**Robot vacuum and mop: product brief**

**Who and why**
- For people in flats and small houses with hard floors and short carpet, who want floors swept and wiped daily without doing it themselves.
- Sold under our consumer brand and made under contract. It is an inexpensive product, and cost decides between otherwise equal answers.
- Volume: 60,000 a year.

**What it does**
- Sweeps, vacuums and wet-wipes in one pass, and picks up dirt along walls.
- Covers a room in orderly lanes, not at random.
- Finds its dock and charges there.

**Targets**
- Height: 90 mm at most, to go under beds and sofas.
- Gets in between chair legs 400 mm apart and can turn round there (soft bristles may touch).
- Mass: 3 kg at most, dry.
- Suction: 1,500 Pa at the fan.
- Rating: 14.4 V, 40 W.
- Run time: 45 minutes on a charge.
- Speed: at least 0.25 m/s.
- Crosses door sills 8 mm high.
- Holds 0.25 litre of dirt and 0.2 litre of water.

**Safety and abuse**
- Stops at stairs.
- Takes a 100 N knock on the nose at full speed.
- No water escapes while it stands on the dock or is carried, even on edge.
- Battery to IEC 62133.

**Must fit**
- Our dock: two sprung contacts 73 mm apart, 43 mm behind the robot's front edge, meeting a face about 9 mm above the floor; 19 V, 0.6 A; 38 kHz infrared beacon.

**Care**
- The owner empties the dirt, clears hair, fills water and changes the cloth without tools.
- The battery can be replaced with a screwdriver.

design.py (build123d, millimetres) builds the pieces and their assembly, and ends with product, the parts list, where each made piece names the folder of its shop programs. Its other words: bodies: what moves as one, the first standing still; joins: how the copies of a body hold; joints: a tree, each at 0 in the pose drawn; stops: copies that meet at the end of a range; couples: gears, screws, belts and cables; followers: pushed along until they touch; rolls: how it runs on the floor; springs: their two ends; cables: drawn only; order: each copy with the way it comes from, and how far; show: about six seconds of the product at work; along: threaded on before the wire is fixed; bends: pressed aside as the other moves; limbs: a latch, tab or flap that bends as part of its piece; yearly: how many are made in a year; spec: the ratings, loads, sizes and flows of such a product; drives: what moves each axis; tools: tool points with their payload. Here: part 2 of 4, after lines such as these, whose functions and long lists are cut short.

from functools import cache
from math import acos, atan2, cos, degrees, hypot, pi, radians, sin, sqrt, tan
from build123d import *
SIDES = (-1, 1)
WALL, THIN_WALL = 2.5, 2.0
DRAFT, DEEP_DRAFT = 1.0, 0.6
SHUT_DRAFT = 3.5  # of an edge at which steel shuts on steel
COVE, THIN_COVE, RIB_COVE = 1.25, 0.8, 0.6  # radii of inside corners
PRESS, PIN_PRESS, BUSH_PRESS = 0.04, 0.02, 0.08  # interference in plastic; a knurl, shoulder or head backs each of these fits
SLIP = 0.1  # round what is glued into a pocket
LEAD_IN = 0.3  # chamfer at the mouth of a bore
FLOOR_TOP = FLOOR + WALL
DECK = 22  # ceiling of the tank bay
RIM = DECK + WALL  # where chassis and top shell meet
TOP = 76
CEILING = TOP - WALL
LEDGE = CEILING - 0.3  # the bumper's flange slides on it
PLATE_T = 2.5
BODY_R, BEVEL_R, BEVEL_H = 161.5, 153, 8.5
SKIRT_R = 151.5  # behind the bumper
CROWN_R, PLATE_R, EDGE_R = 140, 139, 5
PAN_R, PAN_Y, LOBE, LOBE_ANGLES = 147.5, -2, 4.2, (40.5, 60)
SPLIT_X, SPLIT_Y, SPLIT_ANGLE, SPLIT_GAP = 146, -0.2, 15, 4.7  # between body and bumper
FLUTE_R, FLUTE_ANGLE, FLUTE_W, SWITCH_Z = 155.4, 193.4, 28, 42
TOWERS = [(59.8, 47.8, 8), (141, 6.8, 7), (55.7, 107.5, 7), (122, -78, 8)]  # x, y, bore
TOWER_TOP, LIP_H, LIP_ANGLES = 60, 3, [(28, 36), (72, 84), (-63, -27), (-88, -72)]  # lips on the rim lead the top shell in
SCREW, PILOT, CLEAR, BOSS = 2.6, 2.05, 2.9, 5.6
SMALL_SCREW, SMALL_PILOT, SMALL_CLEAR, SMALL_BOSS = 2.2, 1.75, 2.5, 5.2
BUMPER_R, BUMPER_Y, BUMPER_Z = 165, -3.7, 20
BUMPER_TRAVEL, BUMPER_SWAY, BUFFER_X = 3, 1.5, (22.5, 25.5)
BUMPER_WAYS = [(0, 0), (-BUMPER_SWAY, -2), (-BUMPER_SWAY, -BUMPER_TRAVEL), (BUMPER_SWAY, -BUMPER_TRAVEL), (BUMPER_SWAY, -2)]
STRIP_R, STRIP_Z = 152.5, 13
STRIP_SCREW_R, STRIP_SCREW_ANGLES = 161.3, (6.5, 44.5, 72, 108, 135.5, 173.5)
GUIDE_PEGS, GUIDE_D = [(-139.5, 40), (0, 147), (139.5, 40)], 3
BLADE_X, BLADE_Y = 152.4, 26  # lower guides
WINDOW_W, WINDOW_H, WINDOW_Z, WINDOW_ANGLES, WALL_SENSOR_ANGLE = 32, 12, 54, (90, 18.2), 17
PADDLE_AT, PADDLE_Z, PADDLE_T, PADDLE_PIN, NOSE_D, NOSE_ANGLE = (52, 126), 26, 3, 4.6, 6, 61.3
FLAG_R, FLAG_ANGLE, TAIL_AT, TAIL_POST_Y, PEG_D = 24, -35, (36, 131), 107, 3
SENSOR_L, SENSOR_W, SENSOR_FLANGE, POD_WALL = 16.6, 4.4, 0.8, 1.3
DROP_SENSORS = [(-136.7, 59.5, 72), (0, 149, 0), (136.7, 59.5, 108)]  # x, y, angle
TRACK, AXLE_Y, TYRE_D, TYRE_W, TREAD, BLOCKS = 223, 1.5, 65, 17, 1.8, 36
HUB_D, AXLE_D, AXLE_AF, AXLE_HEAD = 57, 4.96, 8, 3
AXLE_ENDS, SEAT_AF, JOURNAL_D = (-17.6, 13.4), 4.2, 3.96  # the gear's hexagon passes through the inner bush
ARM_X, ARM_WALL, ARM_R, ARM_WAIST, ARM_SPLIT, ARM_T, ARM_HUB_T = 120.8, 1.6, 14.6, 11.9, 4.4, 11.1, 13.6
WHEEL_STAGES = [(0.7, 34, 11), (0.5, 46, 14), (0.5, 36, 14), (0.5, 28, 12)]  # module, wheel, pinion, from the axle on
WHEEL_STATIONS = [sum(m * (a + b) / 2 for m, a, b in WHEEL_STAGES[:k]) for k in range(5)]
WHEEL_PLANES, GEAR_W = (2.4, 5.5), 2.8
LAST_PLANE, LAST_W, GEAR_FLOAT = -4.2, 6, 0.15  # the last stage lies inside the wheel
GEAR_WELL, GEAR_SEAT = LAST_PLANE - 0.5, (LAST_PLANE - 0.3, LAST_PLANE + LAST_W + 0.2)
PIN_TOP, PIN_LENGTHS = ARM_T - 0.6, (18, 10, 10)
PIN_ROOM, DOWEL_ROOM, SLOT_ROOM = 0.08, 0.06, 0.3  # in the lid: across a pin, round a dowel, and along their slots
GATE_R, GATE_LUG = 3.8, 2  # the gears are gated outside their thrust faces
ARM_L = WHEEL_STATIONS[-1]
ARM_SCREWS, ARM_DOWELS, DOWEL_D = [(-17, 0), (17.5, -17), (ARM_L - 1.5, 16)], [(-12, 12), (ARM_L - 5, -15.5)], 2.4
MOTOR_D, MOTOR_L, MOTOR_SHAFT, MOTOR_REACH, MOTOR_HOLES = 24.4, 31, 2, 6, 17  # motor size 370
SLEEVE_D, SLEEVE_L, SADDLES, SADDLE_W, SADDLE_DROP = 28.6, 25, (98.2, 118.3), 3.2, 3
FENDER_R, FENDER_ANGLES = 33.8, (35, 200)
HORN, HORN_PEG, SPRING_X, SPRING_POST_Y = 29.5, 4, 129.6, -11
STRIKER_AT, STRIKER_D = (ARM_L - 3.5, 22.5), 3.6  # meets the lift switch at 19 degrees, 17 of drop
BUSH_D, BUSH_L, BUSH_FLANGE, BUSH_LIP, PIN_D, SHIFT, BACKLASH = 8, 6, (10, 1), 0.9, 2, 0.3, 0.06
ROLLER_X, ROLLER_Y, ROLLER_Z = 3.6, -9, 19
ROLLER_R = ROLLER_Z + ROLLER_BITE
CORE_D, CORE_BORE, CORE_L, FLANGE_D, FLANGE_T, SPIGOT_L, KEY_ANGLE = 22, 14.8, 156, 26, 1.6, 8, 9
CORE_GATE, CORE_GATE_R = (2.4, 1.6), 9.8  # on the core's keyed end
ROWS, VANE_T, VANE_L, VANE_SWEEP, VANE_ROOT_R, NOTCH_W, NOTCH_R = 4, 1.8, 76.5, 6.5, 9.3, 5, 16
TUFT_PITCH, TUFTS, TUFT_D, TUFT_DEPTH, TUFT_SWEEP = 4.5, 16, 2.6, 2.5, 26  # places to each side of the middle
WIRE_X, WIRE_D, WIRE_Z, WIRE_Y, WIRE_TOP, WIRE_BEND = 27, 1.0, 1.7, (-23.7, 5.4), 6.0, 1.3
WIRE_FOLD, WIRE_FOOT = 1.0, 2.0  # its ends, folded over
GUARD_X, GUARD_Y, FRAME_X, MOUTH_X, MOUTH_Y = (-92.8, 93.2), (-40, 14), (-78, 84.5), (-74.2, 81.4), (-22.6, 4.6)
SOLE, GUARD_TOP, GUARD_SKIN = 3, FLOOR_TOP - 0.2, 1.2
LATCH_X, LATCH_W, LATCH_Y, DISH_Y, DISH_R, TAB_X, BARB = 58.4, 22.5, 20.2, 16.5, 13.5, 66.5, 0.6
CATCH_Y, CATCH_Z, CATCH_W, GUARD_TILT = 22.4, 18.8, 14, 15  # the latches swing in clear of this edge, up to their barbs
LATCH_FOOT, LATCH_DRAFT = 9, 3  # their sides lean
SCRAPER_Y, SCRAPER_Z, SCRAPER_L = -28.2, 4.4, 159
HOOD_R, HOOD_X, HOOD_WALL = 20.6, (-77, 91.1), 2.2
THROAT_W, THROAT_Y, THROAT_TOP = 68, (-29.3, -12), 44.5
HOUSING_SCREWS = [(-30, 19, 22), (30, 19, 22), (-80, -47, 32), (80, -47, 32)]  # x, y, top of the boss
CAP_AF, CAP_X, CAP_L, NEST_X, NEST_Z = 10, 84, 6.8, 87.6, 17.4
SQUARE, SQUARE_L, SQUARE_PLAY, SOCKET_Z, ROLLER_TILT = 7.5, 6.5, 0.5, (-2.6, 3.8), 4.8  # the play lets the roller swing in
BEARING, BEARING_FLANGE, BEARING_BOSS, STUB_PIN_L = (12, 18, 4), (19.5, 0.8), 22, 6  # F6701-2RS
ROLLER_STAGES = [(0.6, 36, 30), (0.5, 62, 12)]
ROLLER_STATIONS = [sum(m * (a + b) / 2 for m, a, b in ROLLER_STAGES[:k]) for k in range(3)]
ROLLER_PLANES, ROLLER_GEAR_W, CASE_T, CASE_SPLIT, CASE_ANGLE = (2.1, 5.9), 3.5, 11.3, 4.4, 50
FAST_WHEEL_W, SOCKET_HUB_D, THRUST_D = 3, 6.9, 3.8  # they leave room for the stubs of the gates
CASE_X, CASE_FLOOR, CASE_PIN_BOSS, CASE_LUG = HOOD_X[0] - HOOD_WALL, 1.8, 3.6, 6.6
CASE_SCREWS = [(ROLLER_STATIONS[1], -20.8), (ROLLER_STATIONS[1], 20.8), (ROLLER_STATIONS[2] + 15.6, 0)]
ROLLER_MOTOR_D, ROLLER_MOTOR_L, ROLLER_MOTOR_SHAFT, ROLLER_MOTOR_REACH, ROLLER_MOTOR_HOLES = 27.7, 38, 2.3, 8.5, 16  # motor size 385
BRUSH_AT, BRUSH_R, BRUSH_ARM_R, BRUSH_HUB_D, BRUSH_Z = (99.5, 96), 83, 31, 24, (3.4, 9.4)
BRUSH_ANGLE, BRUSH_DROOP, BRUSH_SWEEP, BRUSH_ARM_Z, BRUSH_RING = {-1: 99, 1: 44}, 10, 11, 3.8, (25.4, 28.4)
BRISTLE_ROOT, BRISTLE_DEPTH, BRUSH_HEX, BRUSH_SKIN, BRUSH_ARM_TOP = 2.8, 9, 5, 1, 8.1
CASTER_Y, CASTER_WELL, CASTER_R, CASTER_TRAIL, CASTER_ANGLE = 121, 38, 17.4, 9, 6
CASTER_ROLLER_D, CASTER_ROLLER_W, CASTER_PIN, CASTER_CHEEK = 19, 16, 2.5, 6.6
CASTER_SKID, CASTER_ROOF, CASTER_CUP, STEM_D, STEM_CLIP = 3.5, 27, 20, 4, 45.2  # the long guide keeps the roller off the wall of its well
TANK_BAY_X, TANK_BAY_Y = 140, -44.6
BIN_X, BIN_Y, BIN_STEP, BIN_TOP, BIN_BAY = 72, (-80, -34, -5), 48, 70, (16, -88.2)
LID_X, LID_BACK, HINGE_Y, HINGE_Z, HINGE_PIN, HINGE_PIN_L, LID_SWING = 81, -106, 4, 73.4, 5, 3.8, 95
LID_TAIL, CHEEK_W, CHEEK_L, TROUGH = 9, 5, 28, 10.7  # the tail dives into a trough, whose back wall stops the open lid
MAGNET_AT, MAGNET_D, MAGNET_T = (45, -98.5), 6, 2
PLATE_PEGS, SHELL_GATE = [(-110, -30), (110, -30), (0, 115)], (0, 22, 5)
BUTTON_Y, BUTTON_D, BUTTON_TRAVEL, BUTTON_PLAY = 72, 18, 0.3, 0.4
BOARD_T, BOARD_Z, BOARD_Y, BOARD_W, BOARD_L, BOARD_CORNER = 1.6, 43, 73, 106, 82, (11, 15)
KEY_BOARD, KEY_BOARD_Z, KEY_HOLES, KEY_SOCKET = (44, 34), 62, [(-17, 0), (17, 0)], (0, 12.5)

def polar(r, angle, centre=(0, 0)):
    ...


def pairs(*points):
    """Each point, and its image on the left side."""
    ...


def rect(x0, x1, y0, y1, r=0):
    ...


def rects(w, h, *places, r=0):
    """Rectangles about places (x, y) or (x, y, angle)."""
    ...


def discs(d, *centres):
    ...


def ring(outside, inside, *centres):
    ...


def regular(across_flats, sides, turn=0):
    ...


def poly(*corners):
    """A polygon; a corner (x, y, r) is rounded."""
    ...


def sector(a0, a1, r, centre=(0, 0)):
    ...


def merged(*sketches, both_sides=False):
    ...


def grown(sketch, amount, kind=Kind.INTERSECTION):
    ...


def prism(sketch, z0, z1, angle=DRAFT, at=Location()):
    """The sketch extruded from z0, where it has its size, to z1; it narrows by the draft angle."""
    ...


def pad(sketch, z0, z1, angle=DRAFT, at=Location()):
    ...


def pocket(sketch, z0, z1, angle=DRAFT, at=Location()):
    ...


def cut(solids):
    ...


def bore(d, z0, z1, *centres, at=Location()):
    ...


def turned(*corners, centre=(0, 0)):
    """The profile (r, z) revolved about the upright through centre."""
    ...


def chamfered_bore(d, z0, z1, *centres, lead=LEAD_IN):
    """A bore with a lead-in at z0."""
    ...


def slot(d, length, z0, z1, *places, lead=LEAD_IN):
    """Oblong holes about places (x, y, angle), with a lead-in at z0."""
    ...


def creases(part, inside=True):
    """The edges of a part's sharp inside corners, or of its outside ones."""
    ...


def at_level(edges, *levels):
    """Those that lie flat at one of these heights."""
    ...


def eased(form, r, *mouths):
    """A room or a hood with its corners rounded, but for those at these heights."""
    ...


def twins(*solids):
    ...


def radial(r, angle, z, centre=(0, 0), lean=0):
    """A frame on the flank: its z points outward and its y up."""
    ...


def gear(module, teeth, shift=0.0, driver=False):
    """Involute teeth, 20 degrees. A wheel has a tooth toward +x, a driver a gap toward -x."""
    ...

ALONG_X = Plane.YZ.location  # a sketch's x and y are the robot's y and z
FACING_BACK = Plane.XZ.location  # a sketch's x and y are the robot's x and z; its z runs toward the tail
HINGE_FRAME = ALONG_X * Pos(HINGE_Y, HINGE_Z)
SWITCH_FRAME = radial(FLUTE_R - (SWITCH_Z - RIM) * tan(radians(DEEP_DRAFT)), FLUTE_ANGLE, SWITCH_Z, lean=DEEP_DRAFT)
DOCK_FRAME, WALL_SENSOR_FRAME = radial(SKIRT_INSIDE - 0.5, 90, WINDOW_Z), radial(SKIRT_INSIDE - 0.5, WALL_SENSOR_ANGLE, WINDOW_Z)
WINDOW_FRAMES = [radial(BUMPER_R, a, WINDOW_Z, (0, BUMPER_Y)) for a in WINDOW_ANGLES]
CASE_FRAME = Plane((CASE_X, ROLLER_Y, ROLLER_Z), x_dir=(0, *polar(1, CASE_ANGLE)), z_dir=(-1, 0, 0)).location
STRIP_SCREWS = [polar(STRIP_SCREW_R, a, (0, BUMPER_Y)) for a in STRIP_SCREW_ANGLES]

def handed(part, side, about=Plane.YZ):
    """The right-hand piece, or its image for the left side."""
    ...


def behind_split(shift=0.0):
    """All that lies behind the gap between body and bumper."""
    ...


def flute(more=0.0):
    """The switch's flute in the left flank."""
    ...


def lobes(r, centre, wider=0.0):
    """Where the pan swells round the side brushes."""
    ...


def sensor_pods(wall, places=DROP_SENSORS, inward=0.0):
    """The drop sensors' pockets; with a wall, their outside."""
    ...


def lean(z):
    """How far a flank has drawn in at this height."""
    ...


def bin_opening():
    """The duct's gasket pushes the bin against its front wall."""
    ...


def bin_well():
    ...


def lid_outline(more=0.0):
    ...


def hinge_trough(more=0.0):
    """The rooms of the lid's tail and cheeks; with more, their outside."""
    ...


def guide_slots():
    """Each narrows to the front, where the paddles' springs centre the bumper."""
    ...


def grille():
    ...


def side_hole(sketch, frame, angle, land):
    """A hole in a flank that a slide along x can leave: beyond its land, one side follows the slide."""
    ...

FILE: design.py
def paddle_gaps(more=0.0):
    return prism(rects(24 + 2 * more, 16, *[(side * 69, 133, side * -27) for side in SIDES]), PADDLE_Z + PADDLE_T + 1.5 + more, RIM, -SHUT_DRAFT)


def shell_form(inset):
    tail = turned((0, RIM), (BODY_R - inset, RIM), (BODY_R - inset - lean(TOP), TOP - inset, EDGE_R - inset), (0, TOP - inset))
    nose = turned((0, RIM), (SKIRT_R - inset, RIM), (SKIRT_R - inset - lean(TOP), LEDGE - inset, 3 - inset), (CROWN_R - inset, LEDGE - inset), (CROWN_R - inset - 0.1, TOP - inset), (0, TOP - inset))
    return (tail & prism(behind_split(-inset) - flute(inset), RIM, TOP + 1, DEEP_DRAFT)) + nose


@cache
def make_top_shell():
    seats = rects(HINGE_PIN_L + 1, HINGE_PIN + 0.24, *pairs((LID_X + HINGE_PIN_L / 2, HINGE_Y)))
    buffer_y = sqrt((BUMPER_R - WALL + lean(BUMPER_Z)) ** 2 - BUFFER_X[1] ** 2) + BUMPER_Y - BUMPER_TRAVEL
    magnets, magnet_z = pairs(MAGNET_AT), TOP - MAGNET_T - 0.3
    key_posts = [(x, BUTTON_Y + y) for x, y in KEY_HOLES]
    with BuildPart() as p:
        add(shell_form(0))
        fillet(creases(p.part), RIB_COVE)
        cut(eased(shell_form(WALL), COVE, RIM))
        add(bin_well())
        add(hinge_trough(THIN_WALL))
        fillet(at_level(creases(p.part), CEILING), COVE)
        ribs = merged(rect(-1, 1, 12, BUTTON_Y - 22), rect(-1, 1, BUTTON_Y + 22, 134), rect(-92, 92, 27, 29), rect(-80, 80, 100, 102), rect(-118, 8, -118, -116) & discs(300),
                      rects(2, 84, *pairs((92, -52))), rects(48, 2, *pairs((116, -56))), rect(-1, 1, -150, -116))
        pad(ribs - rects(6, 6, *PLATE_PEGS), TOP - 1, CEILING - 4.5)
        fillet(at_level(creases(p.part), CEILING), RIB_COVE)
        pad(rects(HINGE_PIN_L + 4, HINGE_PIN + 4.6, *pairs((LID_X + HINGE_PIN_L / 2 + 0.6, HINGE_Y))), TOP - 1, HINGE_Z - HINGE_PIN / 2 - THIN_WALL)
        pad(discs(MAGNET_D + 7.6, *magnets), TOP - 1, magnet_z - MAGNET_T - 1.6, 20)
        pad(merged(rect(*BUFFER_X, SKIRT_R - 3.2, buffer_y), both_sides=True), RIM, LEDGE - 6, DEEP_DRAFT)  # the buffers take a knock on the bumper
        fillet(creases(p.part).filter_by(lambda e: e.length > 30 and (e @ 0.5).Y > SKIRT_R - 5), COVE)
        pad(discs(BOSS + 0.4, *pairs(*TOWERS)), TOWER_TOP, LEDGE - 1, -DEEP_DRAFT)
        pad(discs(BOSS + 0.8, *[t for t in pairs(*TOWERS) if hypot(*t[:2]) < CROWN_R or t[1] < 0]), LEDGE - 1.5, TOP - 1, 0)
        pad(discs(BOSS, *key_posts), KEY_BOARD_Z + BOARD_T, TOP - 1, -DEEP_DRAFT)
        bore(PILOT, TOWER_TOP, LEDGE - WALL, *pairs(*TOWERS))
        bore(PILOT, KEY_BOARD_Z, CEILING, *key_posts)
        pocket(bin_opening(), TOP, RIM, DEEP_DRAFT)
        cut(hinge_trough())
        fillet(creases(p.part).filter_by(lambda e: e.length > LID_X), RIB_COVE)  # in the trough
        pocket(discs(MAGNET_D + 3.8, *magnets), magnet_z, TOP, -DRAFT)
        bore(MAGNET_D + SLIP, magnet_z - MAGNET_T, magnet_z, *magnets)
        pocket(seats, HINGE_Z - HINGE_PIN / 2 - 0.05, TOP, -DRAFT)
        pocket(rect(-18, 18, LID_BACK - 9, LID_BACK + 4, 6), TOP, TOP - 1, 20)  # finger dish
        bore(BUTTON_D + 0.5, CEILING, TOP, (0, BUTTON_Y))
        bore(3.2, CEILING, TOP, *PLATE_PEGS)
        pocket(guide_slots(), LEDGE - WALL - 1, LEDGE, 0)
        cut(paddle_gaps())
        pocket(grille(), BODY_R - 12, BODY_R + 1, 0, FACING_BACK)
        cut(side_hole(rects(13.4, 8.8), SWITCH_FRAME, FLUTE_ANGLE - 180, 0.8 - WALL))
        bore(8, -1, 5, at=DOCK_FRAME)
        cut(side_hole(rects(SENSOR_L, SENSOR_W), WALL_SENSOR_FRAME, WALL_SENSOR_ANGLE, 0.85))
    return p.part


@cache
def make_face_plate():
    with BuildPart() as p:
        add(turned((0, TOP), (PLATE_R, TOP), (PLATE_R, TOP + 1), (PLATE_R - 1.5, TOP + PLATE_T), (0, TOP + PLATE_T)))
        pocket(merged(lid_outline(0.4), rect(-18, 18, LID_BACK - 9, LID_BACK + 6, 6)), TOP, TOP + PLATE_T, 0)
        bore(BUTTON_D + 0.5, TOP, TOP + PLATE_T, (0, BUTTON_Y))
        pocket(discs(SHELL_GATE[2] + 3, SHELL_GATE), TOP, TOP + 0.8, 30)  # clears the stub of the shell's gate
        pad(discs(3, *PLATE_PEGS), TOP, TOP - 2, 3)
    return p.part


@cache
def make_top_lid():
    under = TOP - HINGE_Z
    cheek = poly((-CHEEK_L, under), (1.9, -4.1, 3.6), (LID_TAIL - 2, under))
    with BuildPart() as p:
        pad(lid_outline(), TOP, TOP + PLATE_T, 0)
        for side in SIDES:
            pad(cheek, side * (LID_X - CHEEK_W), side * LID_X, 0, HINGE_FRAME)
            pad(discs(HINGE_PIN), side * (LID_X - 1), side * (LID_X + HINGE_PIN_L), 0, HINGE_FRAME)
        pad(rects(1.4, 62, *pairs((52, -43))), TOP, BIN_TOP + THIN_WALL + 0.1)  # the magnets keep the bin down on its gasket by these ribs
        pad(ring(MAGNET_D + 3, MAGNET_D + SLIP, *pairs(MAGNET_AT)), TOP, TOP - MAGNET_T, 0)
    return p.part


@cache
def make_button():  # also the light guide
    r, top, z = BUTTON_D / 2, TOP + PLATE_T + 0.4, CEILING - BUTTON_PLAY
    with BuildPart() as p:
        add(turned((0, top), (r - 0.1, top, 0.6), (r, z), (r + 1.6, z), (r + 1.6, z - 1.4), (r - 1.6, z - 1.4), (r - 1.75, top - 1.8), (0, top - 1.8)))
        pad(discs(3.2), top - 1, KEY_BOARD_Z + BOARD_T + 5)
    return p.part


# ---------------------------------------------------------------- bumper

def bumper_wall(inset=0.0):
    r, slope = BUMPER_R - inset, (TOP - BUMPER_Z) * tan(radians(DEEP_DRAFT))
    return turned((0, BUMPER_Z), (r, BUMPER_Z), (r - slope, TOP - inset, max(EDGE_R - inset, 1)), (0, TOP - inset), centre=(0, BUMPER_Y))


@cache
def make_bumper():
    with BuildPart() as p:
        add(bumper_wall())
        cut(bumper_wall(WALL))
        add(prism(merged(*[rects(7, 4, (*polar(STRIP_SCREW_R + 1.4, a, (0, BUMPER_Y)), a), r=1.9) for a in STRIP_SCREW_ANGLES]), BUMPER_Z, TOP - 1, -DEEP_DRAFT) & bumper_wall(1))
        bore(SMALL_PILOT, BUMPER_Z, BUMPER_Z + 8, *STRIP_SCREWS)
        pocket(behind_split(SPLIT_GAP), BUMPER_Z, TOP + 1, -SHUT_DRAFT)  # its ends lean
        bore(2 * (CROWN_R + BUMPER_SWAY + 0.7), LEDGE - 1, TOP, (0, BUMPER_TRAVEL - 1))
        pad(discs(GUIDE_D, *GUIDE_PEGS), CEILING, LEDGE - WALL, 0)
        pocket(rects(WINDOW_W, WINDOW_H, r=4), -6, 1, 0, WINDOW_FRAMES[0])
        cut(side_hole(rects(WINDOW_W, WINDOW_H, r=4), WINDOW_FRAMES[1], WINDOW_ANGLES[1], -WALL - 1.4))
    return p.part


@cache
def make_sensor_window():  # passes infrared
    home = WINDOW_FRAMES[0].inverse()
    with BuildPart() as p:
        add(prism(rects(WINDOW_W - 0.2, WINDOW_H - 0.2, r=3.9), -8, 1, 0) & bumper_wall().moved(home))
        add(prism(rects(WINDOW_W + 6, WINDOW_H + 6, r=5), -8, 1, 0) & bumper_wall(WALL + 0.03).moved(home))
        cut(bumper_wall(WALL + 1.2).moved(home))
    return p.part


@cache
def make_bumper_strip():
    centre, r = (0, BUMPER_Y), BUMPER_R
    outside = [(STRIP_R, STRIP_Z), (r - 5.5, STRIP_Z, 3), (r - 0.05, BUMPER_Z - 2.5, 2), (r, BUMPER_Z)]
    swept = lambda places: [(x - dx, y - dy, *turn) for x, y, *turn in places for dx, dy in BUMPER_WAYS]
    with BuildPart() as p:
        add(turned(*outside, (r - WALL, BUMPER_Z), (r - WALL - 0.05, BUMPER_Z - 1.5), (r - 6.4, STRIP_Z + WALL), (STRIP_R, STRIP_Z + WALL), centre=centre))
        add(prism(discs(6.8, *STRIP_SCREWS), BUMPER_Z, STRIP_Z + 1, -DRAFT) & turned(*outside, (STRIP_R, BUMPER_Z), centre=centre))
        pocket(behind_split(SPLIT_GAP), BUMPER_Z, STRIP_Z - 1, -DRAFT)
        notches = [sensor_pods(POD_WALL + 0.5, [place], 4) for place in swept(DROP_SENSORS)] + [discs(BRUSH_RING[1] + 1, c) for c in swept(pairs(BRUSH_AT))]
        pocket(merged(lobes(STRIP_R + LOBE, centre, 1.5), *notches), BUMPER_Z, STRIP_Z - 1, 0)
        pad(rects(2.2, 9, *pairs((BLADE_X, BLADE_Y))), STRIP_Z + 1, DECK - 0.3, DEEP_DRAFT)
        pad(rects(2, 3, *pairs((BLADE_X, BLADE_Y))), DECK - 0.3, RIM - 0.2, 0)
        pocket(discs(4.6, *STRIP_SCREWS), BUMPER_Z - 1.8, STRIP_Z - 1, -DRAFT)
        bore(SMALL_CLEAR, STRIP_Z, BUMPER_Z, *STRIP_SCREWS)
    return p.part


def link(a, b, width):
    """A bar with round ends from a to b."""
    with BuildSketch() as s:
        with Locations(((a[0] + b[0]) / 2, (a[1] + b[1]) / 2)):
            SlotCenterToCenter(hypot(b[0] - a[0], b[1] - a[1]), width, rotation=degrees(atan2(b[1] - a[1], b[0] - a[0])))
    return s.sketch


@cache
def make_paddle(side):  # the bumper turns it, and its flag enters the light gate
    top = PADDLE_Z + PADDLE_T
    nose = polar(BUMPER_R - WALL - (top - BUMPER_Z) * tan(radians(DEEP_DRAFT)) - NOSE_D / 2, NOSE_ANGLE, (0, BUMPER_Y))
    flag = polar(FLAG_R, FLAG_ANGLE, PADDLE_AT)
    with BuildPart() as p:
        pad(merged(discs(10, PADDLE_AT), link(PADDLE_AT, nose, NOSE_D), link(PADDLE_AT, flag, 5), link(PADDLE_AT, TAIL_AT, 5)), PADDLE_Z, top, 0)
        pad(rects(1.6, 3.6, (*flag, FLAG_ANGLE)), PADDLE_Z, PADDLE_Z - 8)
        pad(discs(PEG_D, TAIL_AT), top, top + 5)
        bore(PADDLE_PIN + 0.25, PADDLE_Z, top, PADDLE_AT)
    return handed(p.part, side)


@cache
def make_spring(outside, wire, length):  # a tension spring; coils and hooks aren't drawn
    with BuildPart() as p:
        pad(ring(outside, outside - 2 * wire), 0, length, 0)
    return p.part


# ---------------------------------------------------------------- wheel modules, in the arm's frame

def arm_outline(inset=0.0):
    head = rect(ARM_L - 5.2 + inset, ARM_L + 5.7 - inset, -13.5 + inset, 13.5 - inset, 3.6 - inset)
    return merged(link((0, 0), (WHEEL_STATIONS[1], 0), 2 * (ARM_R - inset)), rect(0, ARM_L, -ARM_WAIST + inset, ARM_WAIST - inset), head)


def ears(screws, toward, d=SMALL_BOSS):
    return [link(s, t, d) for s, t in zip(screws, toward)]


def gear_well(inset=0.0):
    """The bulge inside the wheel that holds the last stage."""
    return merged(discs(2 * (ARM_R - 0.1 - inset)), discs(2 * (7 - inset), (WHEEL_STATIONS[1], 0)))


def arm_ears():
    return [*ears(ARM_SCREWS, ARM_EARS), *ears(ARM_DOWELS, DOWEL_EARS, DOWEL_D + 2.2)]


ARM_EARS, DOWEL_EARS = [(-12, 0), (17.5, -12), (ARM_L - 1.5, 11)], [(-9, 9), (ARM_L - 5, -10)]

INNER_BUSH_Z, OUTER_BUSH_Z = GEAR_WELL - BUSH_L, ARM_HUB_T - BUSH_LIP - 3
GEAR_ENDS = (WHEEL_PLANES[0] - GEAR_FLOAT, WHEEL_PLANES[1] + GEAR_W + GEAR_FLOAT)
GEAR_PINS = [(x, 0) for x in WHEEL_STATIONS[1:4]]


@cache
def make_wheel_arm(side):
    pivot, fender, pads = (ARM_L, 0), sector(*FENDER_ANGLES, 60), GEAR_ENDS[0] - GEAR_FLOAT
    horn = merged(poly((ARM_L - 8, 10), (ARM_L + 2, 10), (ARM_L + 2, HORN + 2.2), (ARM_L - 2.2, HORN + 2.2, 1.9)), discs(STRIKER_D + 1.2, STRIKER_AT))
    dowel = [(0, ARM_SPLIT), (DOWEL_D / 2, ARM_SPLIT), (DOWEL_D / 2 - 0.04, ARM_SPLIT + 3.6), (0.6, ARM_SPLIT + 4.8), (0, ARM_SPLIT + 4.8)]
    with BuildPart() as p:
        pad(merged(arm_outline(), horn, *arm_ears(), discs(2 * FENDER_R + 2 * ARM_WALL) & fender, discs(SLEEVE_D, pivot)), 0, ARM_WALL, 0)
        pad(merged(arm_outline(), horn, *arm_ears()), ARM_WALL, ARM_SPLIT, DEEP_DRAFT)
        cut(eased(prism(arm_outline(ARM_WALL), ARM_SPLIT, ARM_WALL, DEEP_DRAFT), RIB_COVE, ARM_SPLIT))
        pad(ring(2 * FENDER_R + 2 * ARM_WALL, 2 * FENDER_R - 0.4) & fender, 0, -TYRE_W - 0.8, DEEP_DRAFT)
        pad(ring(SLEEVE_D, MOTOR_D + 0.1, pivot), 0, -SLEEVE_L, DEEP_DRAFT)  # the pivot's journal
        pad(gear_well(), 0, GEAR_WELL - ARM_WALL)
        pad(discs(BUSH_D + 3.6), GEAR_WELL, INNER_BUSH_Z + BUSH_FLANGE[1])
        pad(discs(PIN_D + 3, GEAR_PINS[0]), GEAR_WELL, PIN_TOP - PIN_LENGTHS[0] - 0.8)
        pad(discs(PIN_D + 2.4, *GEAR_PINS[1:]), ARM_WALL, pads, 0)
        pocket(gear_well(ARM_WALL), ARM_WALL + RIB_COVE, GEAR_WELL, DEEP_DRAFT)
        pad(rects(HORN_PEG, HORN_PEG, (ARM_L, HORN), r=0.9), ARM_SPLIT, 12, DEEP_DRAFT)  # the spring's hook
        pad(rect(ARM_L, ARM_L + 3.6, HORN - 1, HORN + 1, 0.5), 10.8, 12, 0)
        pad(discs(STRIKER_D, STRIKER_AT), ARM_SPLIT, 10.8, DEEP_DRAFT)
        sleeve_root, fender_root = at_level(creases(p.part), 0).filter_by(lambda e: e.length > 2 * SLEEVE_D and abs(e.radius - ARM_R) > 1).sort_by(SortBy.RADIUS)
        fillet([fender_root, *at_level(creases(p.part), GEAR_WELL, GEAR_WELL - ARM_WALL)], THIN_COVE)
        fillet(sleeve_root, RIB_COVE)  # inside the round edge of the motor's can
        add([turned(*dowel, centre=c) for c in ARM_DOWELS])  # they enter the lid before axle and pins do
        chamfered_bore(BUSH_D - BUSH_PRESS, INNER_BUSH_Z + BUSH_FLANGE[1], GEAR_WELL)
        for pin, mouth, length in zip(GEAR_PINS, (GEAR_WELL, pads, pads), PIN_LENGTHS):
            chamfered_bore(PIN_D - PIN_PRESS, mouth, PIN_TOP - length, pin)
        bore(1.2, INNER_BUSH_Z, ARM_WALL, *GEAR_PINS)
        chamfered_bore(MOTOR_D + 0.6, -SLEEVE_L, 1 - SLEEVE_L, pivot, lead=0.4)
        chamfered_bore(6.6, 0, ARM_WALL, pivot)
        bore(3.2, 0, ARM_WALL, *[(ARM_L, way * MOTOR_HOLES / 2) for way in SIDES])
        bore(SMALL_PILOT, 0, ARM_SPLIT, *ARM_SCREWS)
    return handed(p.part, side, Plane.XZ)


@cache
def make_arm_lid(side):
    pads, (near, far) = GEAR_ENDS[1] + GEAR_FLOAT, ARM_DOWELS
    with BuildPart() as p:
        pad(arm_outline(), ARM_SPLIT, ARM_T)
        pad(merged(*arm_ears()), ARM_SPLIT, ARM_SPLIT + ARM_WALL, 0)
        add(turned((0, ARM_T - 1), (ARM_R - 0.2, ARM_T - 1), (ARM_R - 0.3, ARM_HUB_T, 1), (0, ARM_HUB_T)))
        cut(eased(prism(arm_outline(ARM_WALL), ARM_SPLIT, ARM_T - ARM_WALL), THIN_COVE, ARM_SPLIT))
        cut(eased(prism(discs(2 * ARM_R - 3.7), ARM_SPLIT + 2, ARM_HUB_T - ARM_WALL), THIN_COVE, ARM_SPLIT + 2))
        pad(discs(BUSH_D + 3.6), ARM_HUB_T - 1, OUTER_BUSH_Z, 0)
        pad(discs(PIN_D + 2.4, *GEAR_PINS), ARM_T - 1, pads, 0)
        chamfered_bore(BUSH_D - BUSH_PRESS, OUTER_BUSH_Z, ARM_HUB_T - BUSH_LIP)
        bore(JOURNAL_D + 1, ARM_T, ARM_HUB_T)
        # The dowel at the axle sets the lid, and the other clocks it in a slot. The pins' slots run along the arm, and bear the teeth's force across it
        chamfered_bore(DOWEL_D + DOWEL_ROOM, ARM_SPLIT, ARM_SPLIT + ARM_WALL, near)
        slot(DOWEL_D + DOWEL_ROOM, DOWEL_D + 2 * SLOT_ROOM, ARM_SPLIT, ARM_SPLIT + ARM_WALL, (*far, degrees(atan2(far[1] - near[1], far[0] - near[0]))))
        slot(PIN_D + PIN_ROOM, PIN_D + SLOT_ROOM, pads, PIN_TOP + 0.05, *[(x, y, 0) for x, y in GEAR_PINS], lead=0.4)
        bore(1.2, pads, ARM_T, *GEAR_PINS)
        bore(SMALL_CLEAR, ARM_SPLIT, ARM_SPLIT + ARM_WALL, *ARM_SCREWS)
        bore(4.5, ARM_SPLIT + ARM_WALL, ARM_T, *ARM_SCREWS)
    return handed(p.part, side, Plane.XZ)


@cache
def make_cluster_gear(stage):
    """The wheel of this stage, in one with the pinion of the next toward the axle."""
    (module, teeth, _), (next_module, _, next_teeth) = WHEEL_STAGES[stage], WHEEL_STAGES[stage - 1]
    low, middle, high = WHEEL_PLANES[0], WHEEL_PLANES[1], WHEEL_PLANES[1] + GEAR_W
    face, rest = {3: ((low, low + GEAR_W), high), 2: ((high, middle), low), 1: ((low + GEAR_W, low), GEAR_SEAT[0] + 0.1)}[stage]
    foot = min(rest, low) - GEAR_FLOAT
    with BuildPart() as p:
        pad(gear(module, teeth, -SHIFT), *face, 0)
        pad(gear(next_module, next_teeth, SHIFT, driver=True), face[1], rest, 0)
        pad(discs(4.4), foot, GEAR_ENDS[1], 0)
        if stage == 1:
            pad(link((0, 0), (GATE_R, 0), GATE_LUG), face[0], high + 0.05)  # takes the gate
        chamfered_bore(PIN_D + 0.1, foot, ARM_T)
    return p.part


@cache
def make_axle_gear():
    module, teeth, _ = WHEEL_STAGES[0]
    z0, z1 = LAST_PLANE, LAST_PLANE + LAST_W
    with BuildPart() as p:
        pad(gear(module, teeth, -SHIFT), z0, z1, 0)
        pocket(ring(17.6, 9.4), z0, z0 + 1.8)
        pocket(ring(17.6, 9.4), z1, z1 - 1.8)
        pad(discs(7.2), *GEAR_SEAT, 0)
        pocket(regular(SEAT_AF + 0.06, 6), *GEAR_SEAT, 0)
        pocket(regular(SEAT_AF + 0.86, 6), GEAR_SEAT[0], GEAR_SEAT[0] + 0.5, 45)
    return p.part


def pinion(stage, shaft, z0, reach):
    """It is pressed on until the shaft meets its floor."""
    module, _, teeth = stage
    with BuildPart() as p:
        pad(gear(module, teeth, SHIFT, driver=True), z0, reach + 0.9, 0)
        chamfered_bore(shaft - 0.05, z0, reach)
        bore(1, z0, reach + 0.9)
    return p.part


@cache
def make_wheel_pinion():
    return pinion(WHEEL_STAGES[-1], MOTOR_SHAFT, WHEEL_PLANES[0] - 0.1, MOTOR_REACH)


@cache
def make_roller_pinion():
    return pinion(ROLLER_STAGES[-1], ROLLER_MOTOR_SHAFT, ROLLER_PLANES[1] - 2.3, ROLLER_MOTOR_REACH)


AXLE_CLIP = GEAR_SEAT[1] + 0.05


@cache
def make_axle():  # hexagons carry the torque, and a clip holds it in
    (z0, z1), r, journal = AXLE_ENDS, AXLE_D / 2, JOURNAL_D / 2
    with BuildPart() as p:
        add(turned((0, z0), (r, z0), (r, GEAR_SEAT[0]), (journal, GEAR_SEAT[0]), (journal, z1 - 0.5), (journal - 0.4, z1), (0, z1)))
        pad(regular(AXLE_AF, 6), z0, z0 + AXLE_HEAD, 0)
        pad(regular(SEAT_AF, 6), GEAR_SEAT[0], GEAR_SEAT[1] - 0.1, 0)
        pocket(ring(AXLE_D, 3.2), AXLE_CLIP, AXLE_CLIP + 0.65, 0)  # DIN 6799 3.2
    return p.part


WHEEL_FACES = (TRACK / 2 - TYRE_W / 2 - ARM_X, TRACK / 2 + TYRE_W / 2 - ARM_X)


def hub_outside():
    (z0, z1), r = WHEEL_FACES, HUB_D / 2
    return turned((0, z0), (r - 0.2, z0), (r, z1), (0, z1))


@cache
def make_wheel_hub():
    (z0, z1), r, nose = WHEEL_FACES, HUB_D / 2, INNER_BUSH_Z - 0.1
    with BuildPart() as p:
        add(turned((0, z0), (r - 0.2, z0), (r, z1), (r - 2, z1), (r - 2.2, z0 + 2, THIN_WALL / 2), (6.6, z0 + 2, THIN_WALL / 2), (6.5, z0 + AXLE_HEAD + 2.2), (5, z0 + AXLE_HEAD + 2.2), (4.9, nose), (0, nose)))
        pad(merged(*[rects(r - 5, 1.3, (*polar(r / 2 + 1, a), a)) for a in range(0, 360, 60)]), z0 + 1, nose - 0.4, DEEP_DRAFT)
        pocket(regular(AXLE_AF, 6), AXLE_ENDS[0] + AXLE_HEAD, z0, -DEEP_DRAFT)
        pocket(regular(AXLE_AF + 1, 6), z0, z0 + 0.6, 45)
        chamfered_bore(AXLE_D - 0.06, AXLE_ENDS[0] + AXLE_HEAD, nose)
    return p.part


@cache
def make_tyre():
    (z0, z1), r, step = WHEEL_FACES, TYRE_D / 2, 360 / BLOCKS
    middle, block = (z0 + z1) / 2, poly((r - TREAD - 0.5, -1.95), (r - 0.04, -1.6), (r - 0.04, 1.6), (r - TREAD - 0.5, 1.95))
    with BuildPart() as p:
        add(turned((HUB_D / 2 - 0.2, z0), (r - TREAD - 0.15, z0), (r - TREAD, middle - 1), (r - 0.7, middle - 1), (r - 0.7, middle + 1), (r - TREAD, middle + 1), (r - TREAD - 0.15, z1), (HUB_D / 2, z1)))
        for row, end in enumerate((z0 + 0.3, z1 - 0.3)):
            add([prism(block, middle, end).rotate(Axis.Z, (k + row / 2) * step) for k in range(BLOCKS)])
    return p.part


# ---------------------------------------------------------------- roller brush: z runs along its axis

def chevron(thickness, length=VANE_L):
    """A vane, seen from its tip."""
    line = [(VANE_SWEEP * (1 - 2 * abs(z) / VANE_L), z) for z in (-length, 0, length)]
    return poly(*[(y + thickness / 2, z) for y, z in line], *[(y - thickness / 2, z) for y, z in line[::-1]])


def vane_foot(row):
    return prism(chevron(VANE_T + 0.06), 3, CORE_D, 0, Rot(0, 0, row * 360 / ROWS) * ALONG_X)


def vane_bands():
    """They tie the vanes together round the core, under the guard's wires."""
    return [prism(discs(3 * CORE_D), way * WIRE_X - NOTCH_W / 2, way * WIRE_X + NOTCH_W / 2, 0) for way in SIDES]


def vane_roots(outside=CORE_D):
    """What lies in the grooves of the core."""
    first, second = vane_bands()
    return (first + [*map(vane_foot, range(ROWS)), second]) & prism(ring(outside, 2 * VANE_ROOT_R), -CORE_L, CORE_L, 0)


def tuft_places():
    """Angle and height of each tuft of a row."""
    heights = [k * TUFT_PITCH for k in range(-TUFTS, TUFTS + 1) if abs(k * TUFT_PITCH) != WIRE_X]
    return [(180 / ROWS + TUFT_SWEEP * (1 - 2 * abs(z) / VANE_L), z) for z in heights]


def vane_blade():
    notches = [prism(ring(3 * ROLLER_R, 2 * NOTCH_R), way * WIRE_X - NOTCH_W / 2 - 0.2, way * WIRE_X + NOTCH_W / 2 + 0.2, 0) for way in SIDES]
    return (prism(chevron(VANE_T, VANE_L - 0.3), 6, ROLLER_R + 1, DRAFT, ALONG_X) & prism(ring(2 * ROLLER_R, CORE_D - 1), -CORE_L, CORE_L, 0)) - notches


@cache
def make_vanes():  # moulded over the core in one piece
    with BuildPart() as p:
        add(vane_roots())
        add([vane_blade().rotate(Axis.Z, row * 360 / ROWS) for row in range(ROWS)])
    return p.part


def core_bore(way):
    half, r = CORE_L / 2, CORE_BORE / 2
    return turned((0, way), (r - 0.7, way), (r, way * (half - SPIGOT_L)), (r, way * (half - 0.5)), (r + 0.5, way * half), (0, way * half))


def core_keyway():
    return prism(rects(2, 2.4, (*polar(CORE_BORE / 2, -KEY_ANGLE), -KEY_ANGLE)), -CORE_L / 2, 3 - CORE_L / 2, 0)


@cache
def make_roller_core(drilled=True):
    with BuildPart() as p:
        pad(discs(CORE_D), -CORE_L / 2, CORE_L / 2, 0)
        cut([*map(core_bore, SIDES), core_keyway()])
        cut(vane_roots(CORE_D + 0.6))
        if drilled:
            hole = turned((0, 1), (TUFT_D / 2, 1), (TUFT_D / 2, -TUFT_DEPTH), (0, -TUFT_DEPTH - 0.3 * TUFT_D))
            cut([hole.moved(radial(CORE_D / 2, a + row * 360 / ROWS, z)) for row in range(ROWS) for a, z in tuft_places()])
    return p.part


def tuft(length):
    flare = lambda width, at: prism(poly((-0.85, 0.4), (0.85, 0.4), (width / 2, length), (-width / 2, length)), -length, length, 0, at)
    with BuildPart() as p:
        pad(discs(TUFT_D + 0.25), -2.4, 0.4, 0)
        add(flare(0.36 * length, FACING_BACK) & flare(0.72 * length, ALONG_X))
    return p.part


@cache
def make_tuft_row():  # with gaps where the guard wires cross
    one = tuft(ROLLER_R - CORE_D / 2 - 0.1)
    with BuildPart() as p:
        add([one.moved(radial(CORE_D / 2, a, z)) for a, z in tuft_places()])
    return p.part


def plug_body():
    r = CORE_BORE / 2 - 0.02
    return turned((0, FLANGE_T), (FLANGE_D / 2, FLANGE_T), (FLANGE_D / 2, 0), (r, 0), (r - 0.08, -SPIGOT_L + 0.6), (r - 0.5, -SPIGOT_L), (r - 1.9, -SPIGOT_L), (r - 2, -0.4), (0, -0.4))


@cache
def make_drive_plug():
    side, tip = SQUARE - SQUARE_PLAY, FLANGE_T + SQUARE_L
    with BuildPart() as p:
        add(plug_body())
        pad(rects(1.6, 2.2, (*polar(CORE_BORE / 2, KEY_ANGLE), KEY_ANGLE)), 0, -2.8, 0)
        pad(rects(side, side, r=1), FLANGE_T, tip, DEEP_DRAFT)
        chamfer(p.edges().group_by(Axis.Z)[-1], 0.6)
        pocket(discs(3.4), -1, tip - 2, 3)
        pocket(rects(CORE_GATE[0] + 1.2, CORE_GATE[1] + 1.2, (0, -CORE_GATE_R), r=0.5) & discs(CORE_D), 0, 0.6, 0)  # takes the stub of the core's gate
    return p.part


@cache
def make_idle_plug():
    with BuildPart() as p:
        add(plug_body())
        pad(discs(6.4), 0, -SPIGOT_L)
        pad(discs(6), FLANGE_T, FLANGE_T + 0.6, 0)
        pocket(discs(3.1), FLANGE_T + 0.6, 1.4 - SPIGOT_L, DEEP_DRAFT)  # grips the knurled end of the pin
        chamfered_bore(2.9, FLANGE_T + 0.6, FLANGE_T, lead=0.5)
        bore(1.6, -SPIGOT_L, 0)
    return p.part


@cache
def make_bearing_cap():
    with BuildPart() as p:
        pad(regular(CAP_AF, 8, 22.5), 0, CAP_L, DEEP_DRAFT)
        chamfer(p.edges().group_by(Axis.Z)[-1], 0.6)
        chamfered_bore(6 - PRESS, 0, 4)
        bore(3.6, 4, CAP_L - 1.2)
    return p.part


def hood_section(more=0.0):
    r, flare = HOOD_R + more, (ROLLER_Z - FLOOR_TOP) * tan(radians(DRAFT))
    with BuildSketch() as s:
        with BuildLine():
            ThreePointArc((ROLLER_Y - r, ROLLER_Z), (ROLLER_Y, ROLLER_Z + r), (ROLLER_Y + r, ROLLER_Z))
            Polyline((ROLLER_Y + r, ROLLER_Z), (ROLLER_Y + r + flare, FLOOR_TOP), (ROLLER_Y - r - flare, FLOOR_TOP), (ROLLER_Y - r, ROLLER_Z))
        make_face()
    return s.sketch


def case_lugs():
    """Where the gear case's two long screws enter the housing: y, z."""
    return [tuple((CASE_FRAME * Pos(*c)).position)[1:] for c in CASE_SCREWS[:2]]


@cache
def make_roller_housing():
    (x0, x1), w = HOOD_X, HOOD_WALL
    throat = rect(ROLLER_X - THROAT_W / 2, ROLLER_X + THROAT_W / 2, *THROAT_Y, 5)
    rib = lambda y, z: prism(rect(NEST_X - 0.2, x1 + 1, y - 1, y + 1), ROLLER_Z + HOOD_R + 1, z, DEEP_DRAFT) & prism(hood_section(1), x0, x1 + 1, 0, ALONG_X)
    back, (high, low) = TANK_BAY_Y + WALL + 0.4, case_lugs()
    post = poly((back + 0.02, FLOOR_TOP), (back + 2.6, FLOOR_TOP), (back + 2.3, 40), (back - 0.27, 40))
    with BuildPart() as p:
        add(prism(hood_section(w), CASE_X, x1 + 5, 0, ALONG_X) & prism(rect(CASE_X - 5, x1 + w, -50, 30), FLOOR_TOP, 50, DEEP_DRAFT))
        pad(grown(throat, w - 0.2), ROLLER_Z, THROAT_TOP, DEEP_DRAFT)
        pad(rect(ROLLER_X - THROAT_W / 2, ROLLER_X + THROAT_W / 2, THROAT_Y[0] - 2, THROAT_Y[0]), ROLLER_Z, FLOOR_TOP, 0)
        pad(rect(GUARD_X[0] - 2, GUARD_X[1] + 2, back, ROLLER_Y - HOOD_R - 1) - rects(12, 11.5, *pairs((TAB_X, back))), FLOOR_TOP, FLOOR_TOP + w, 0)
        fillet(creases(p.part).filter_by(lambda e: (e @ 0.5).Z > ROLLER_Z + 1 or e.length > THROAT_W / 2), w / 2)
        for x, y, z in HOUSING_SCREWS:
            if y < 0:
                add(prism(post, -100, 100, 0, ALONG_X) & prism(rect(x - 4.8, x + 4.8, -60, 0), z + w, FLOOR_TOP + 1, -SHUT_DRAFT))
            else:
                pad(poly((12.5, ROLLER_Z), (13.9, ROLLER_Z), (15.5, z), (12.5, z)), x - 4, x + 4, 0, ALONG_X)
            pad(link((x, y), (x, back - 2 if y < 0 else 13.5), 8), z, z + w, 0)
            bore(CLEAR, z, z + w, (x, y))
        pad(link(high, (high[0], high[1] - 8), SMALL_BOSS + 0.6), CASE_X, CASE_X + CASE_LUG, 0, ALONG_X)
        pad(link(low, (low[0] - 7, low[1]), SMALL_BOSS + 0.6), CASE_X, CASE_X + CASE_LUG, 0, ALONG_X)
        cut(eased(prism(hood_section(), x0 - 1, x1 + 1, 0, ALONG_X) & prism(rect(x0, x1, -50, 30), FLOOR_TOP, 50, DEEP_DRAFT), w / 2, FLOOR_TOP))
        pocket(throat, ROLLER_Z, THROAT_TOP, DEEP_DRAFT)
        add([rib(ROLLER_Y, ROLLER_Z + CAP_AF / 2 + 0.05), *[rib(ROLLER_Y + way * (CAP_AF / 2 + 0.9), NEST_Z) for way in SIDES]])  # the nest of the bearing cap
        pocket(link((ROLLER_Y, ROLLER_Z), (ROLLER_Y, 0), BEARING_BOSS + 0.2), CASE_X, x0 + 1, 0, ALONG_X)  # centres the gear case
        bore(SMALL_PILOT, CASE_X, CASE_X + CASE_LUG, high, low, at=ALONG_X)
    return p.part


def case_outline(inset=0.0):
    _, cluster, motor = ROLLER_STATIONS
    return merged(link((0, 0), (motor, 0), 2 * (13.5 - inset)), discs(2 * (18.1 - inset), (cluster, 0)))


CASE_EARS = [(ROLLER_STATIONS[1], -16), (ROLLER_STATIONS[1], 16), (ROLLER_STATIONS[2] + 11, 0)]


@cache
def make_roller_gear_case():
    _, cluster, motor = ROLLER_STATIONS
    with BuildPart() as p:
        pad(merged(case_outline(), *ears(CASE_SCREWS, CASE_EARS)), 0, CASE_SPLIT)
        add(turned((0, 0), (BEARING_BOSS / 2, 0), (BEARING_BOSS / 2, -1.6), (BEARING_BOSS / 2 - 0.4, -2), (0, -2)))
        pocket(case_outline(ARM_WALL), CASE_SPLIT, CASE_FLOOR, 0)
        bore(BEARING_FLANGE[0] + 0.3, CASE_FLOOR - BEARING_FLANGE[1], CASE_FLOOR)
        chamfered_bore(BEARING[1] - PRESS, CASE_FLOOR - BEARING_FLANGE[1], -2)
        pad(discs(PIN_D + 2.8, (cluster, 0)), CASE_FLOOR, CASE_PIN_BOSS)
        chamfered_bore(PIN_D - PIN_PRESS, CASE_PIN_BOSS, 0.5, (cluster, 0))
        bore(1.2, 0, 2, (cluster, 0))
        chamfered_bore(10.2, 0, CASE_FLOOR, (motor, 0))
        bore(2.7, 0, 2, *[(motor, way * ROLLER_MOTOR_HOLES / 2) for way in SIDES])
        bore(SMALL_CLEAR, 0, CASE_SPLIT, *CASE_SCREWS[:2])
        bore(SMALL_PILOT, 0, CASE_SPLIT, CASE_SCREWS[2])
    return p.part


STUB_TOP = CASE_T - 0.5
STUB_BOSS = STUB_TOP - 2.6
CLUSTER_PAD = ROLLER_PLANES[1] + FAST_WHEEL_W + 0.2


@cache
def make_roller_gear_lid():
    with BuildPart() as p:
        pad(case_outline(), CASE_SPLIT, CASE_T)
        fillet(at_level(p.edges(), CASE_T), THIN_COVE + ARM_WALL)
        pad(merged(*ears(CASE_SCREWS, CASE_EARS)), CASE_SPLIT, CASE_SPLIT + ARM_WALL, 0)
        pocket(case_outline(ARM_WALL), CASE_SPLIT, CASE_T - ARM_WALL)
        fillet(at_level(p.edges(), CASE_T - ARM_WALL), THIN_COVE)
        pad(discs(THRUST_D), STUB_BOSS, CASE_T - 1, -25)
        pad(discs(PIN_D + 3, (ROLLER_STATIONS[1], 0)), CASE_T - 1, CLUSTER_PAD, 0)
        chamfered_bore(PIN_D - PIN_PRESS, STUB_BOSS, STUB_TOP)
        chamfered_bore(PIN_D + 0.04, CLUSTER_PAD, STUB_TOP, (ROLLER_STATIONS[1], 0))
        bore(1.2, STUB_BOSS, CASE_T, (0, 0), (ROLLER_STATIONS[1], 0))
        bore(SMALL_CLEAR, CASE_SPLIT, CASE_SPLIT + ARM_WALL, *CASE_SCREWS)
    return p.part


@cache
def make_socket_gear():  # takes the roller's square, and runs in a sealed ball bearing and on a steel pin
    module, teeth, _ = ROLLER_STAGES[0]
    z0, z1, (mouth, floor), r = ROLLER_PLANES[0], ROLLER_PLANES[0] + ROLLER_GEAR_W, SOCKET_Z, (BEARING[0] + PRESS) / 2
    with BuildPart() as p:
        pad(gear(module, teeth), z0, z1, 0)
        add(turned((0, mouth), (r - LEAD_IN, mouth), (r, mouth + LEAD_IN), (r, CASE_FLOOR), (r + 0.7, CASE_FLOOR), (r + 0.7, z0), (0, z0)))
        pad(discs(SOCKET_HUB_D), z1, STUB_BOSS - GEAR_FLOAT)
        pocket(rects(SQUARE, SQUARE, (0, 0, CASE_ANGLE), r=1), mouth, floor, DEEP_DRAFT)
        pocket(rects(SQUARE + 0.4, SQUARE + 0.4, (0, 0, CASE_ANGLE), r=1.2), mouth, mouth + 0.4, 35)
        chamfered_bore(PIN_D + 0.1, STUB_BOSS - GEAR_FLOAT, floor + 0.9)
    return p.part


@cache
def make_roller_cluster_gear():
    (slow, _, pinion), (fast, wheel, _) = ROLLER_STAGES
    z0, z1 = ROLLER_PLANES
    with BuildPart() as p:
        pad(gear(fast, wheel, -SHIFT), z1, z1 + FAST_WHEEL_W, 0)
        pad(gear(slow, pinion, driver=True), z1, z0, 0)
        pocket(discs(12.4), z0, z1 + 1)
        pad(discs(5), CASE_PIN_BOSS + 0.1, CLUSTER_PAD - 0.1, 0)
        chamfered_bore(PIN_D + 0.1, CASE_PIN_BOSS + 0.1, CASE_T)
    return p.part


@cache
def make_guard():
    (y0, y1), (m0, m1), top, axis, lip = GUARD_Y, MOUTH_Y, GUARD_TOP, (ROLLER_Y, ROLLER_Z), SCRAPER_Y + 3.7
    frame = poly((y0, top), (y0, 9.4), (-33, 5.2), (-32.6, SCRAPER_Z), (lip, SCRAPER_Z), (lip + 0.1, SOLE), (7.8, SOLE), (y1, 9.4), (y1, top))
    ends = merged(rect(y0, y1, 9.4, top), discs(2 * (ROLLER_Z - SOLE) - 0.1, axis) & rect(y0, y1, 0, top))
    crown, barb = LATCH_Y - 0.6, CATCH_Y + BARB
    latch = poly((y1 - 1, 10.4), (y1 - 1, top), (y1 + 0.05, top), (y1 + 0.25, 29, 1.6), (crown, 29, 1.6), (crown + 0.5, CATCH_Z + 6), (barb, CATCH_Z + 0.7), (barb, CATCH_Z + 0.1),
                 (LATCH_Y, CATCH_Z + 0.1), (LATCH_Y - 0.1, 9.2), (LATCH_Y - 1.3, 9.2), (LATCH_Y - 1.4, CATCH_Z + 4), (crown - 1.3, 27.6), (y1 + 1.7, 27.6), (y1 + 1.4, 10.4))
    tab = poly((y0 + 1.6, top - 1), (y0 + 1.5, top + 2.4), (y0, top + 2.4), (y0 - 0.3 - BARB, FLOOR_TOP + 0.7), (y0 - 0.3 - BARB, FLOOR_TOP + 0.1), (y0, FLOOR_TOP + 0.1), (y0, top - 1))
    latches, wires = pairs((LATCH_X, 0)), (ROLLER_X - WIRE_X, ROLLER_X + WIRE_X)
    with BuildPart() as p:
        add(prism(frame, -100, 100, 0, ALONG_X) & prism(rect(*FRAME_X, -50, 30), top, 0, 2))
        add(prism(ends, -100, 100, 0, ALONG_X) & prism(rect(*GUARD_X, y0, y1, 1.8), top, 0))
        cut(eased(prism(discs(28.6, axis), -100, 100, 0, ALONG_X) & prism(rect(GUARD_X[0] + 1.7, GUARD_X[1] - 1.7, y0, y1), top, 0), THIN_COVE, top))
        cut(prism(discs(2 * HOOD_R - 0.2, axis), -100, 100, 0, ALONG_X) & prism(rect(*MOUTH_X, y0, y1), 0, top, -DEEP_DRAFT))
        pocket(rect(*MOUTH_X, m0, m1), 0, 7, -DEEP_DRAFT)
        pocket(rect(FRAME_X[0] + 2, FRAME_X[1] - 2, -37.2, -31.4), top, 9.2, 25)  # cored out
        pocket(rects(SCRAPER_L - 2 * PRESS, 2, (sum(FRAME_X) / 2, SCRAPER_Y)), SCRAPER_Z, SCRAPER_Z + 2.8, 0)
        pad(rect(CAP_X + 1, CAP_X + CAP_L - 1, ROLLER_Y - 1, ROLLER_Y + 1), 4, ROLLER_Z - CAP_AF / 2 - 0.05)  # holds the bearing cap up
        cut(prism(rects(LATCH_W + 3.5, 7, *pairs((LATCH_X, y1 - 2.4))), 2, 9, 8) - prism(discs(2 * (HOOD_R + GUARD_SKIN), axis), -100, 100, 0, ALONG_X))  # for the fingers
        for x, _ in latches:
            add(prism(latch, x - 9, x + 9, 0, ALONG_X) & prism(rect(x - CATCH_W / 2, x + CATCH_W / 2, 0, 30), LATCH_FOOT, 30, LATCH_DRAFT))
            pad(rect(x - LATCH_W / 2, x + LATCH_W / 2, y1 + 1.8, LATCH_Y - 0.06, 0.8) - rect(x - 8.2, x + 8.2, y1, LATCH_Y - 1.3), top, 9.4, 0)
        for x, _ in pairs((TAB_X, 0)):
            pad(tab, x - 5, x + 5, 0, ALONG_X)
        pad(merged(discs(3.2, *[(x, WIRE_Y[1]) for x in wires]), *[rect(x - 1.6, x + 1.6, lip + 0.2, m0 + 0.1) for x in wires]), SOLE, WIRE_TOP, 0)
        pad(merged(*[rect(x - 1.6, x + 1.6, y, y + way * WIRE_FOOT) for x in wires for way, y in zip(SIDES, WIRE_Y)]), SCRAPER_Z + 0.2, WIRE_TOP, 0)
        for x in wires:
            bore(WIRE_D + SLIP, 0, WIRE_TOP, *[(x, y) for y in WIRE_Y])
            pocket(link((x, WIRE_Y[0]), (x, lip - 1), WIRE_D + SLIP), 0, SCRAPER_Z, 0)  # open toward the scraper
            pocket(rects(WIRE_D + 0.6, WIRE_FOOT + 1.2, *[(x, y + way * (WIRE_FOOT / 2 - 0.2)) for way, y in zip(SIDES, WIRE_Y)]), WIRE_TOP, top, -DRAFT)
    return p.part


@cache
def make_guard_wire(folded=True):
    """A staple; once it is through the guard, its ends are folded outward."""
    z = WIRE_TOP + WIRE_FOLD - 0.3
    leg = lambda way, y: [(0, y + way * WIRE_FOOT, z), (0, y, z), (0, y, WIRE_Z)] if folded else [(0, y, z + WIRE_FOOT - (2 - pi / 2) * WIRE_FOLD), (0, y, WIRE_Z)]
    with BuildPart() as p:
        with BuildLine() as path:
            FilletPolyline(*leg(-1, WIRE_Y[0]), *leg(1, WIRE_Y[1])[::-1], radius=[WIRE_FOLD, WIRE_BEND, WIRE_BEND, WIRE_FOLD] if folded else WIRE_BEND)
        with BuildSketch(Plane(path.wire() @ 0, z_dir=path.wire() % 0)):
            Circle(WIRE_D / 2)
        sweep(path=path.line)
    return p.part


SCRAPER = [(-0.8, 2.6), (-1.25, 1.4), (-1.1, 1.4), (-1.1, 0), (-4.2, 0), (-4.2, -1.2), (-3.2, -1.4), (1.7, -4.7), (2.5, -4), (0.2, -2.2), (0.2, -1.2), (3.6, -1.2), (3.6, 0), (1.1, 0), (1.1, 1.4), (1.25, 1.4), (0.8, 2.6)]


@cache
def make_scraper():  # the floor bends its lip by 0.3
    with BuildPart() as p:
        pad(poly(*SCRAPER), -SCRAPER_L / 2, SCRAPER_L / 2, 0, ALONG_X)
    return p.part


# ---------------------------------------------------------------- side brushes, caster, tail roller

def bristle_frame(k):
    """At the end of arm k: z runs out along the tuft, y up."""
    return radial(BRUSH_ARM_R, 120 * k, BRUSH_ARM_Z, lean=-BRUSH_DROOP)


def brush_hub_outside():
    return prism(regular(13, 6), BRUSH_Z[1], BRUSH_Z[0] + BRUSH_SKIN)


@cache
def make_brush_hub():
    z0, z1 = BRUSH_Z
    with BuildPart() as p:
        add(brush_hub_outside())
        pocket(regular(BRUSH_HEX + 0.1, 6), z1 - 3, z1, 0)
        pocket(regular(BRUSH_HEX + 1.1, 6), z1, z1 - 0.6, 45)
        bore(8, z0, z0 + 1.9)
        bore(3.2, z0, z1)
    return p.part


@cache
def make_brush_arms(drilled=True):
    (z0, z1), section = BRUSH_Z, poly((-2.8, 2.1), (-2.65, -2.1, 0.8), (2.65, -2.1, 0.8), (2.8, 2.1))
    with BuildPart() as p:
        add(turned((0, z0), (BRUSH_HUB_D / 2 - 0.1, z0, 1), (BRUSH_HUB_D / 2, z1), (0, z1)))
        add([prism(section, 10 - BRUSH_ARM_R, 0, 0, bristle_frame(k)) & prism(discs(3 * BRUSH_ARM_R), 0, BRUSH_ARM_TOP, 0) for k in range(3)])
        cut(brush_hub_outside())
        bore(8, z0, z0 + BRUSH_SKIN)
        if drilled:
            cut([prism(discs(BRISTLE_ROOT), -BRISTLE_DEPTH, 1, 0, bristle_frame(k)) for k in range(3)])
    return p.part


@cache
def make_bristles(side):
    """Straight when free, with its tips 5 under the floor; drawn as the floor bends it."""
    length, neck, droop = BRUSH_R - BRUSH_ARM_R, 1.5, radians(BRUSH_DROOP)
    section = rects(0.5, 0.55).face().outer_wire()

    def bristle(k, layer):
        across, along = polar(length - neck, 90 - BRUSH_SWEEP - 2.1 * k)
        x, y = 0.58 * k, 0.38 * layer
        lift = ((neck + along) * sin(droop) - BRUSH_ARM_Z + 0.1) / cos(droop) - y
        return Solid.make_loft([section.moved(Pos(x + across * t, y + lift * t * t * (3 - t) / 2, neck + along * t)) for t in (0, 0.3, 0.6, 1)], ruled=True)

    with BuildPart() as p:
        pad(discs(BRISTLE_ROOT + 0.3), 1 - BRISTLE_DEPTH, 0.1, 0)
        pad(rects(4.9, 1.6, r=0.3), 0.1, neck, 0)
        add([bristle(k - 3.5 + (layer + 1) / 4, layer) for layer in SIDES for k in range(8 - (layer > 0))])
    return handed(p.part, -side)

@cache
def make_caster_body():  # on the swivel's axis, with the roller toward +y
    r, w, half, axle = CASTER_R, 1.8, CASTER_ROLLER_W / 2 + 0.4, (CASTER_TRAIL, CASTER_ROLLER_D / 2)
    bay = lambda m: merged(discs(2 * (r - w + m)) & rect(-30, 30, -1.5 - m, 30), discs(8 + 2 * m))
    dome = lambda m: turned((0, CASTER_SKID + m), (5.5 - m / 4, CASTER_SKID + m, 8 - m), (r - 0.2 - m, CASTER_SKID + 7.2 + m / 2, 4 - m), (r - m, CASTER_CUP + w), (0, CASTER_CUP + w))
    cheeks = lambda back, front, foot: twins(prism(rect(half + 0.05, half + 2.5, back, front), CASTER_CUP + 1, foot, DEEP_DRAFT))
    with BuildPart() as p:
        add(dome(0))  # it leads when the caster trails, and lifts the roller onto a sill
        cut(dome(w) - prism(bay(w + 0.2), CASTER_SKID - 1, CASTER_CUP + 3))
        fillet(creases(p.part), THIN_COVE)
        pad(discs(8.4), CASTER_CUP + 1, CASTER_ROOF)
        fillet(creases(p.part), THIN_COVE)
        cut(eased(prism(merged(bay(0), rect(-half - 1, half + 1, 0, 30)), CASTER_SKID - 1, CASTER_CUP) - cheeks(-3, 31, 0), THIN_COVE, CASTER_SKID - 1))
        add(cheeks(1, CASTER_TRAIL + 3, CASTER_CHEEK))
        chamfered_bore(STEM_D - PRESS, CASTER_CUP, CASTER_ROOF)
        bore(CASTER_PIN - PRESS, -half - 2.6, half + 2.6, axle, at=ALONG_X)
        for side in SIDES:
            pocket(link(axle, (axle[0], 0), CASTER_PIN + 1), side * (half + 2.6), side * 20, 0, ALONG_X)
    return p.part


@cache
def make_caster_roller():
    r, h, hole = CASTER_ROLLER_D / 2, CASTER_ROLLER_W / 2, CASTER_PIN / 2 + 0.1
    with BuildPart() as p:
        with BuildSketch(Plane.XZ):
            with BuildLine():
                ThreePointArc((r - 2, -h), (r, 0), (r - 2, h))
                Polyline((r - 2, h), (hole + LEAD_IN, h), (hole, h - LEAD_IN), (hole, LEAD_IN - h), (hole + LEAD_IN, -h), (r - 2, -h))
            make_face()
        revolve(axis=Axis.Z)
        for way in SIDES:
            pocket(ring(2 * r - 7, CASTER_PIN + 3.2), way * h, way * 1, 1.5)
    return p.part
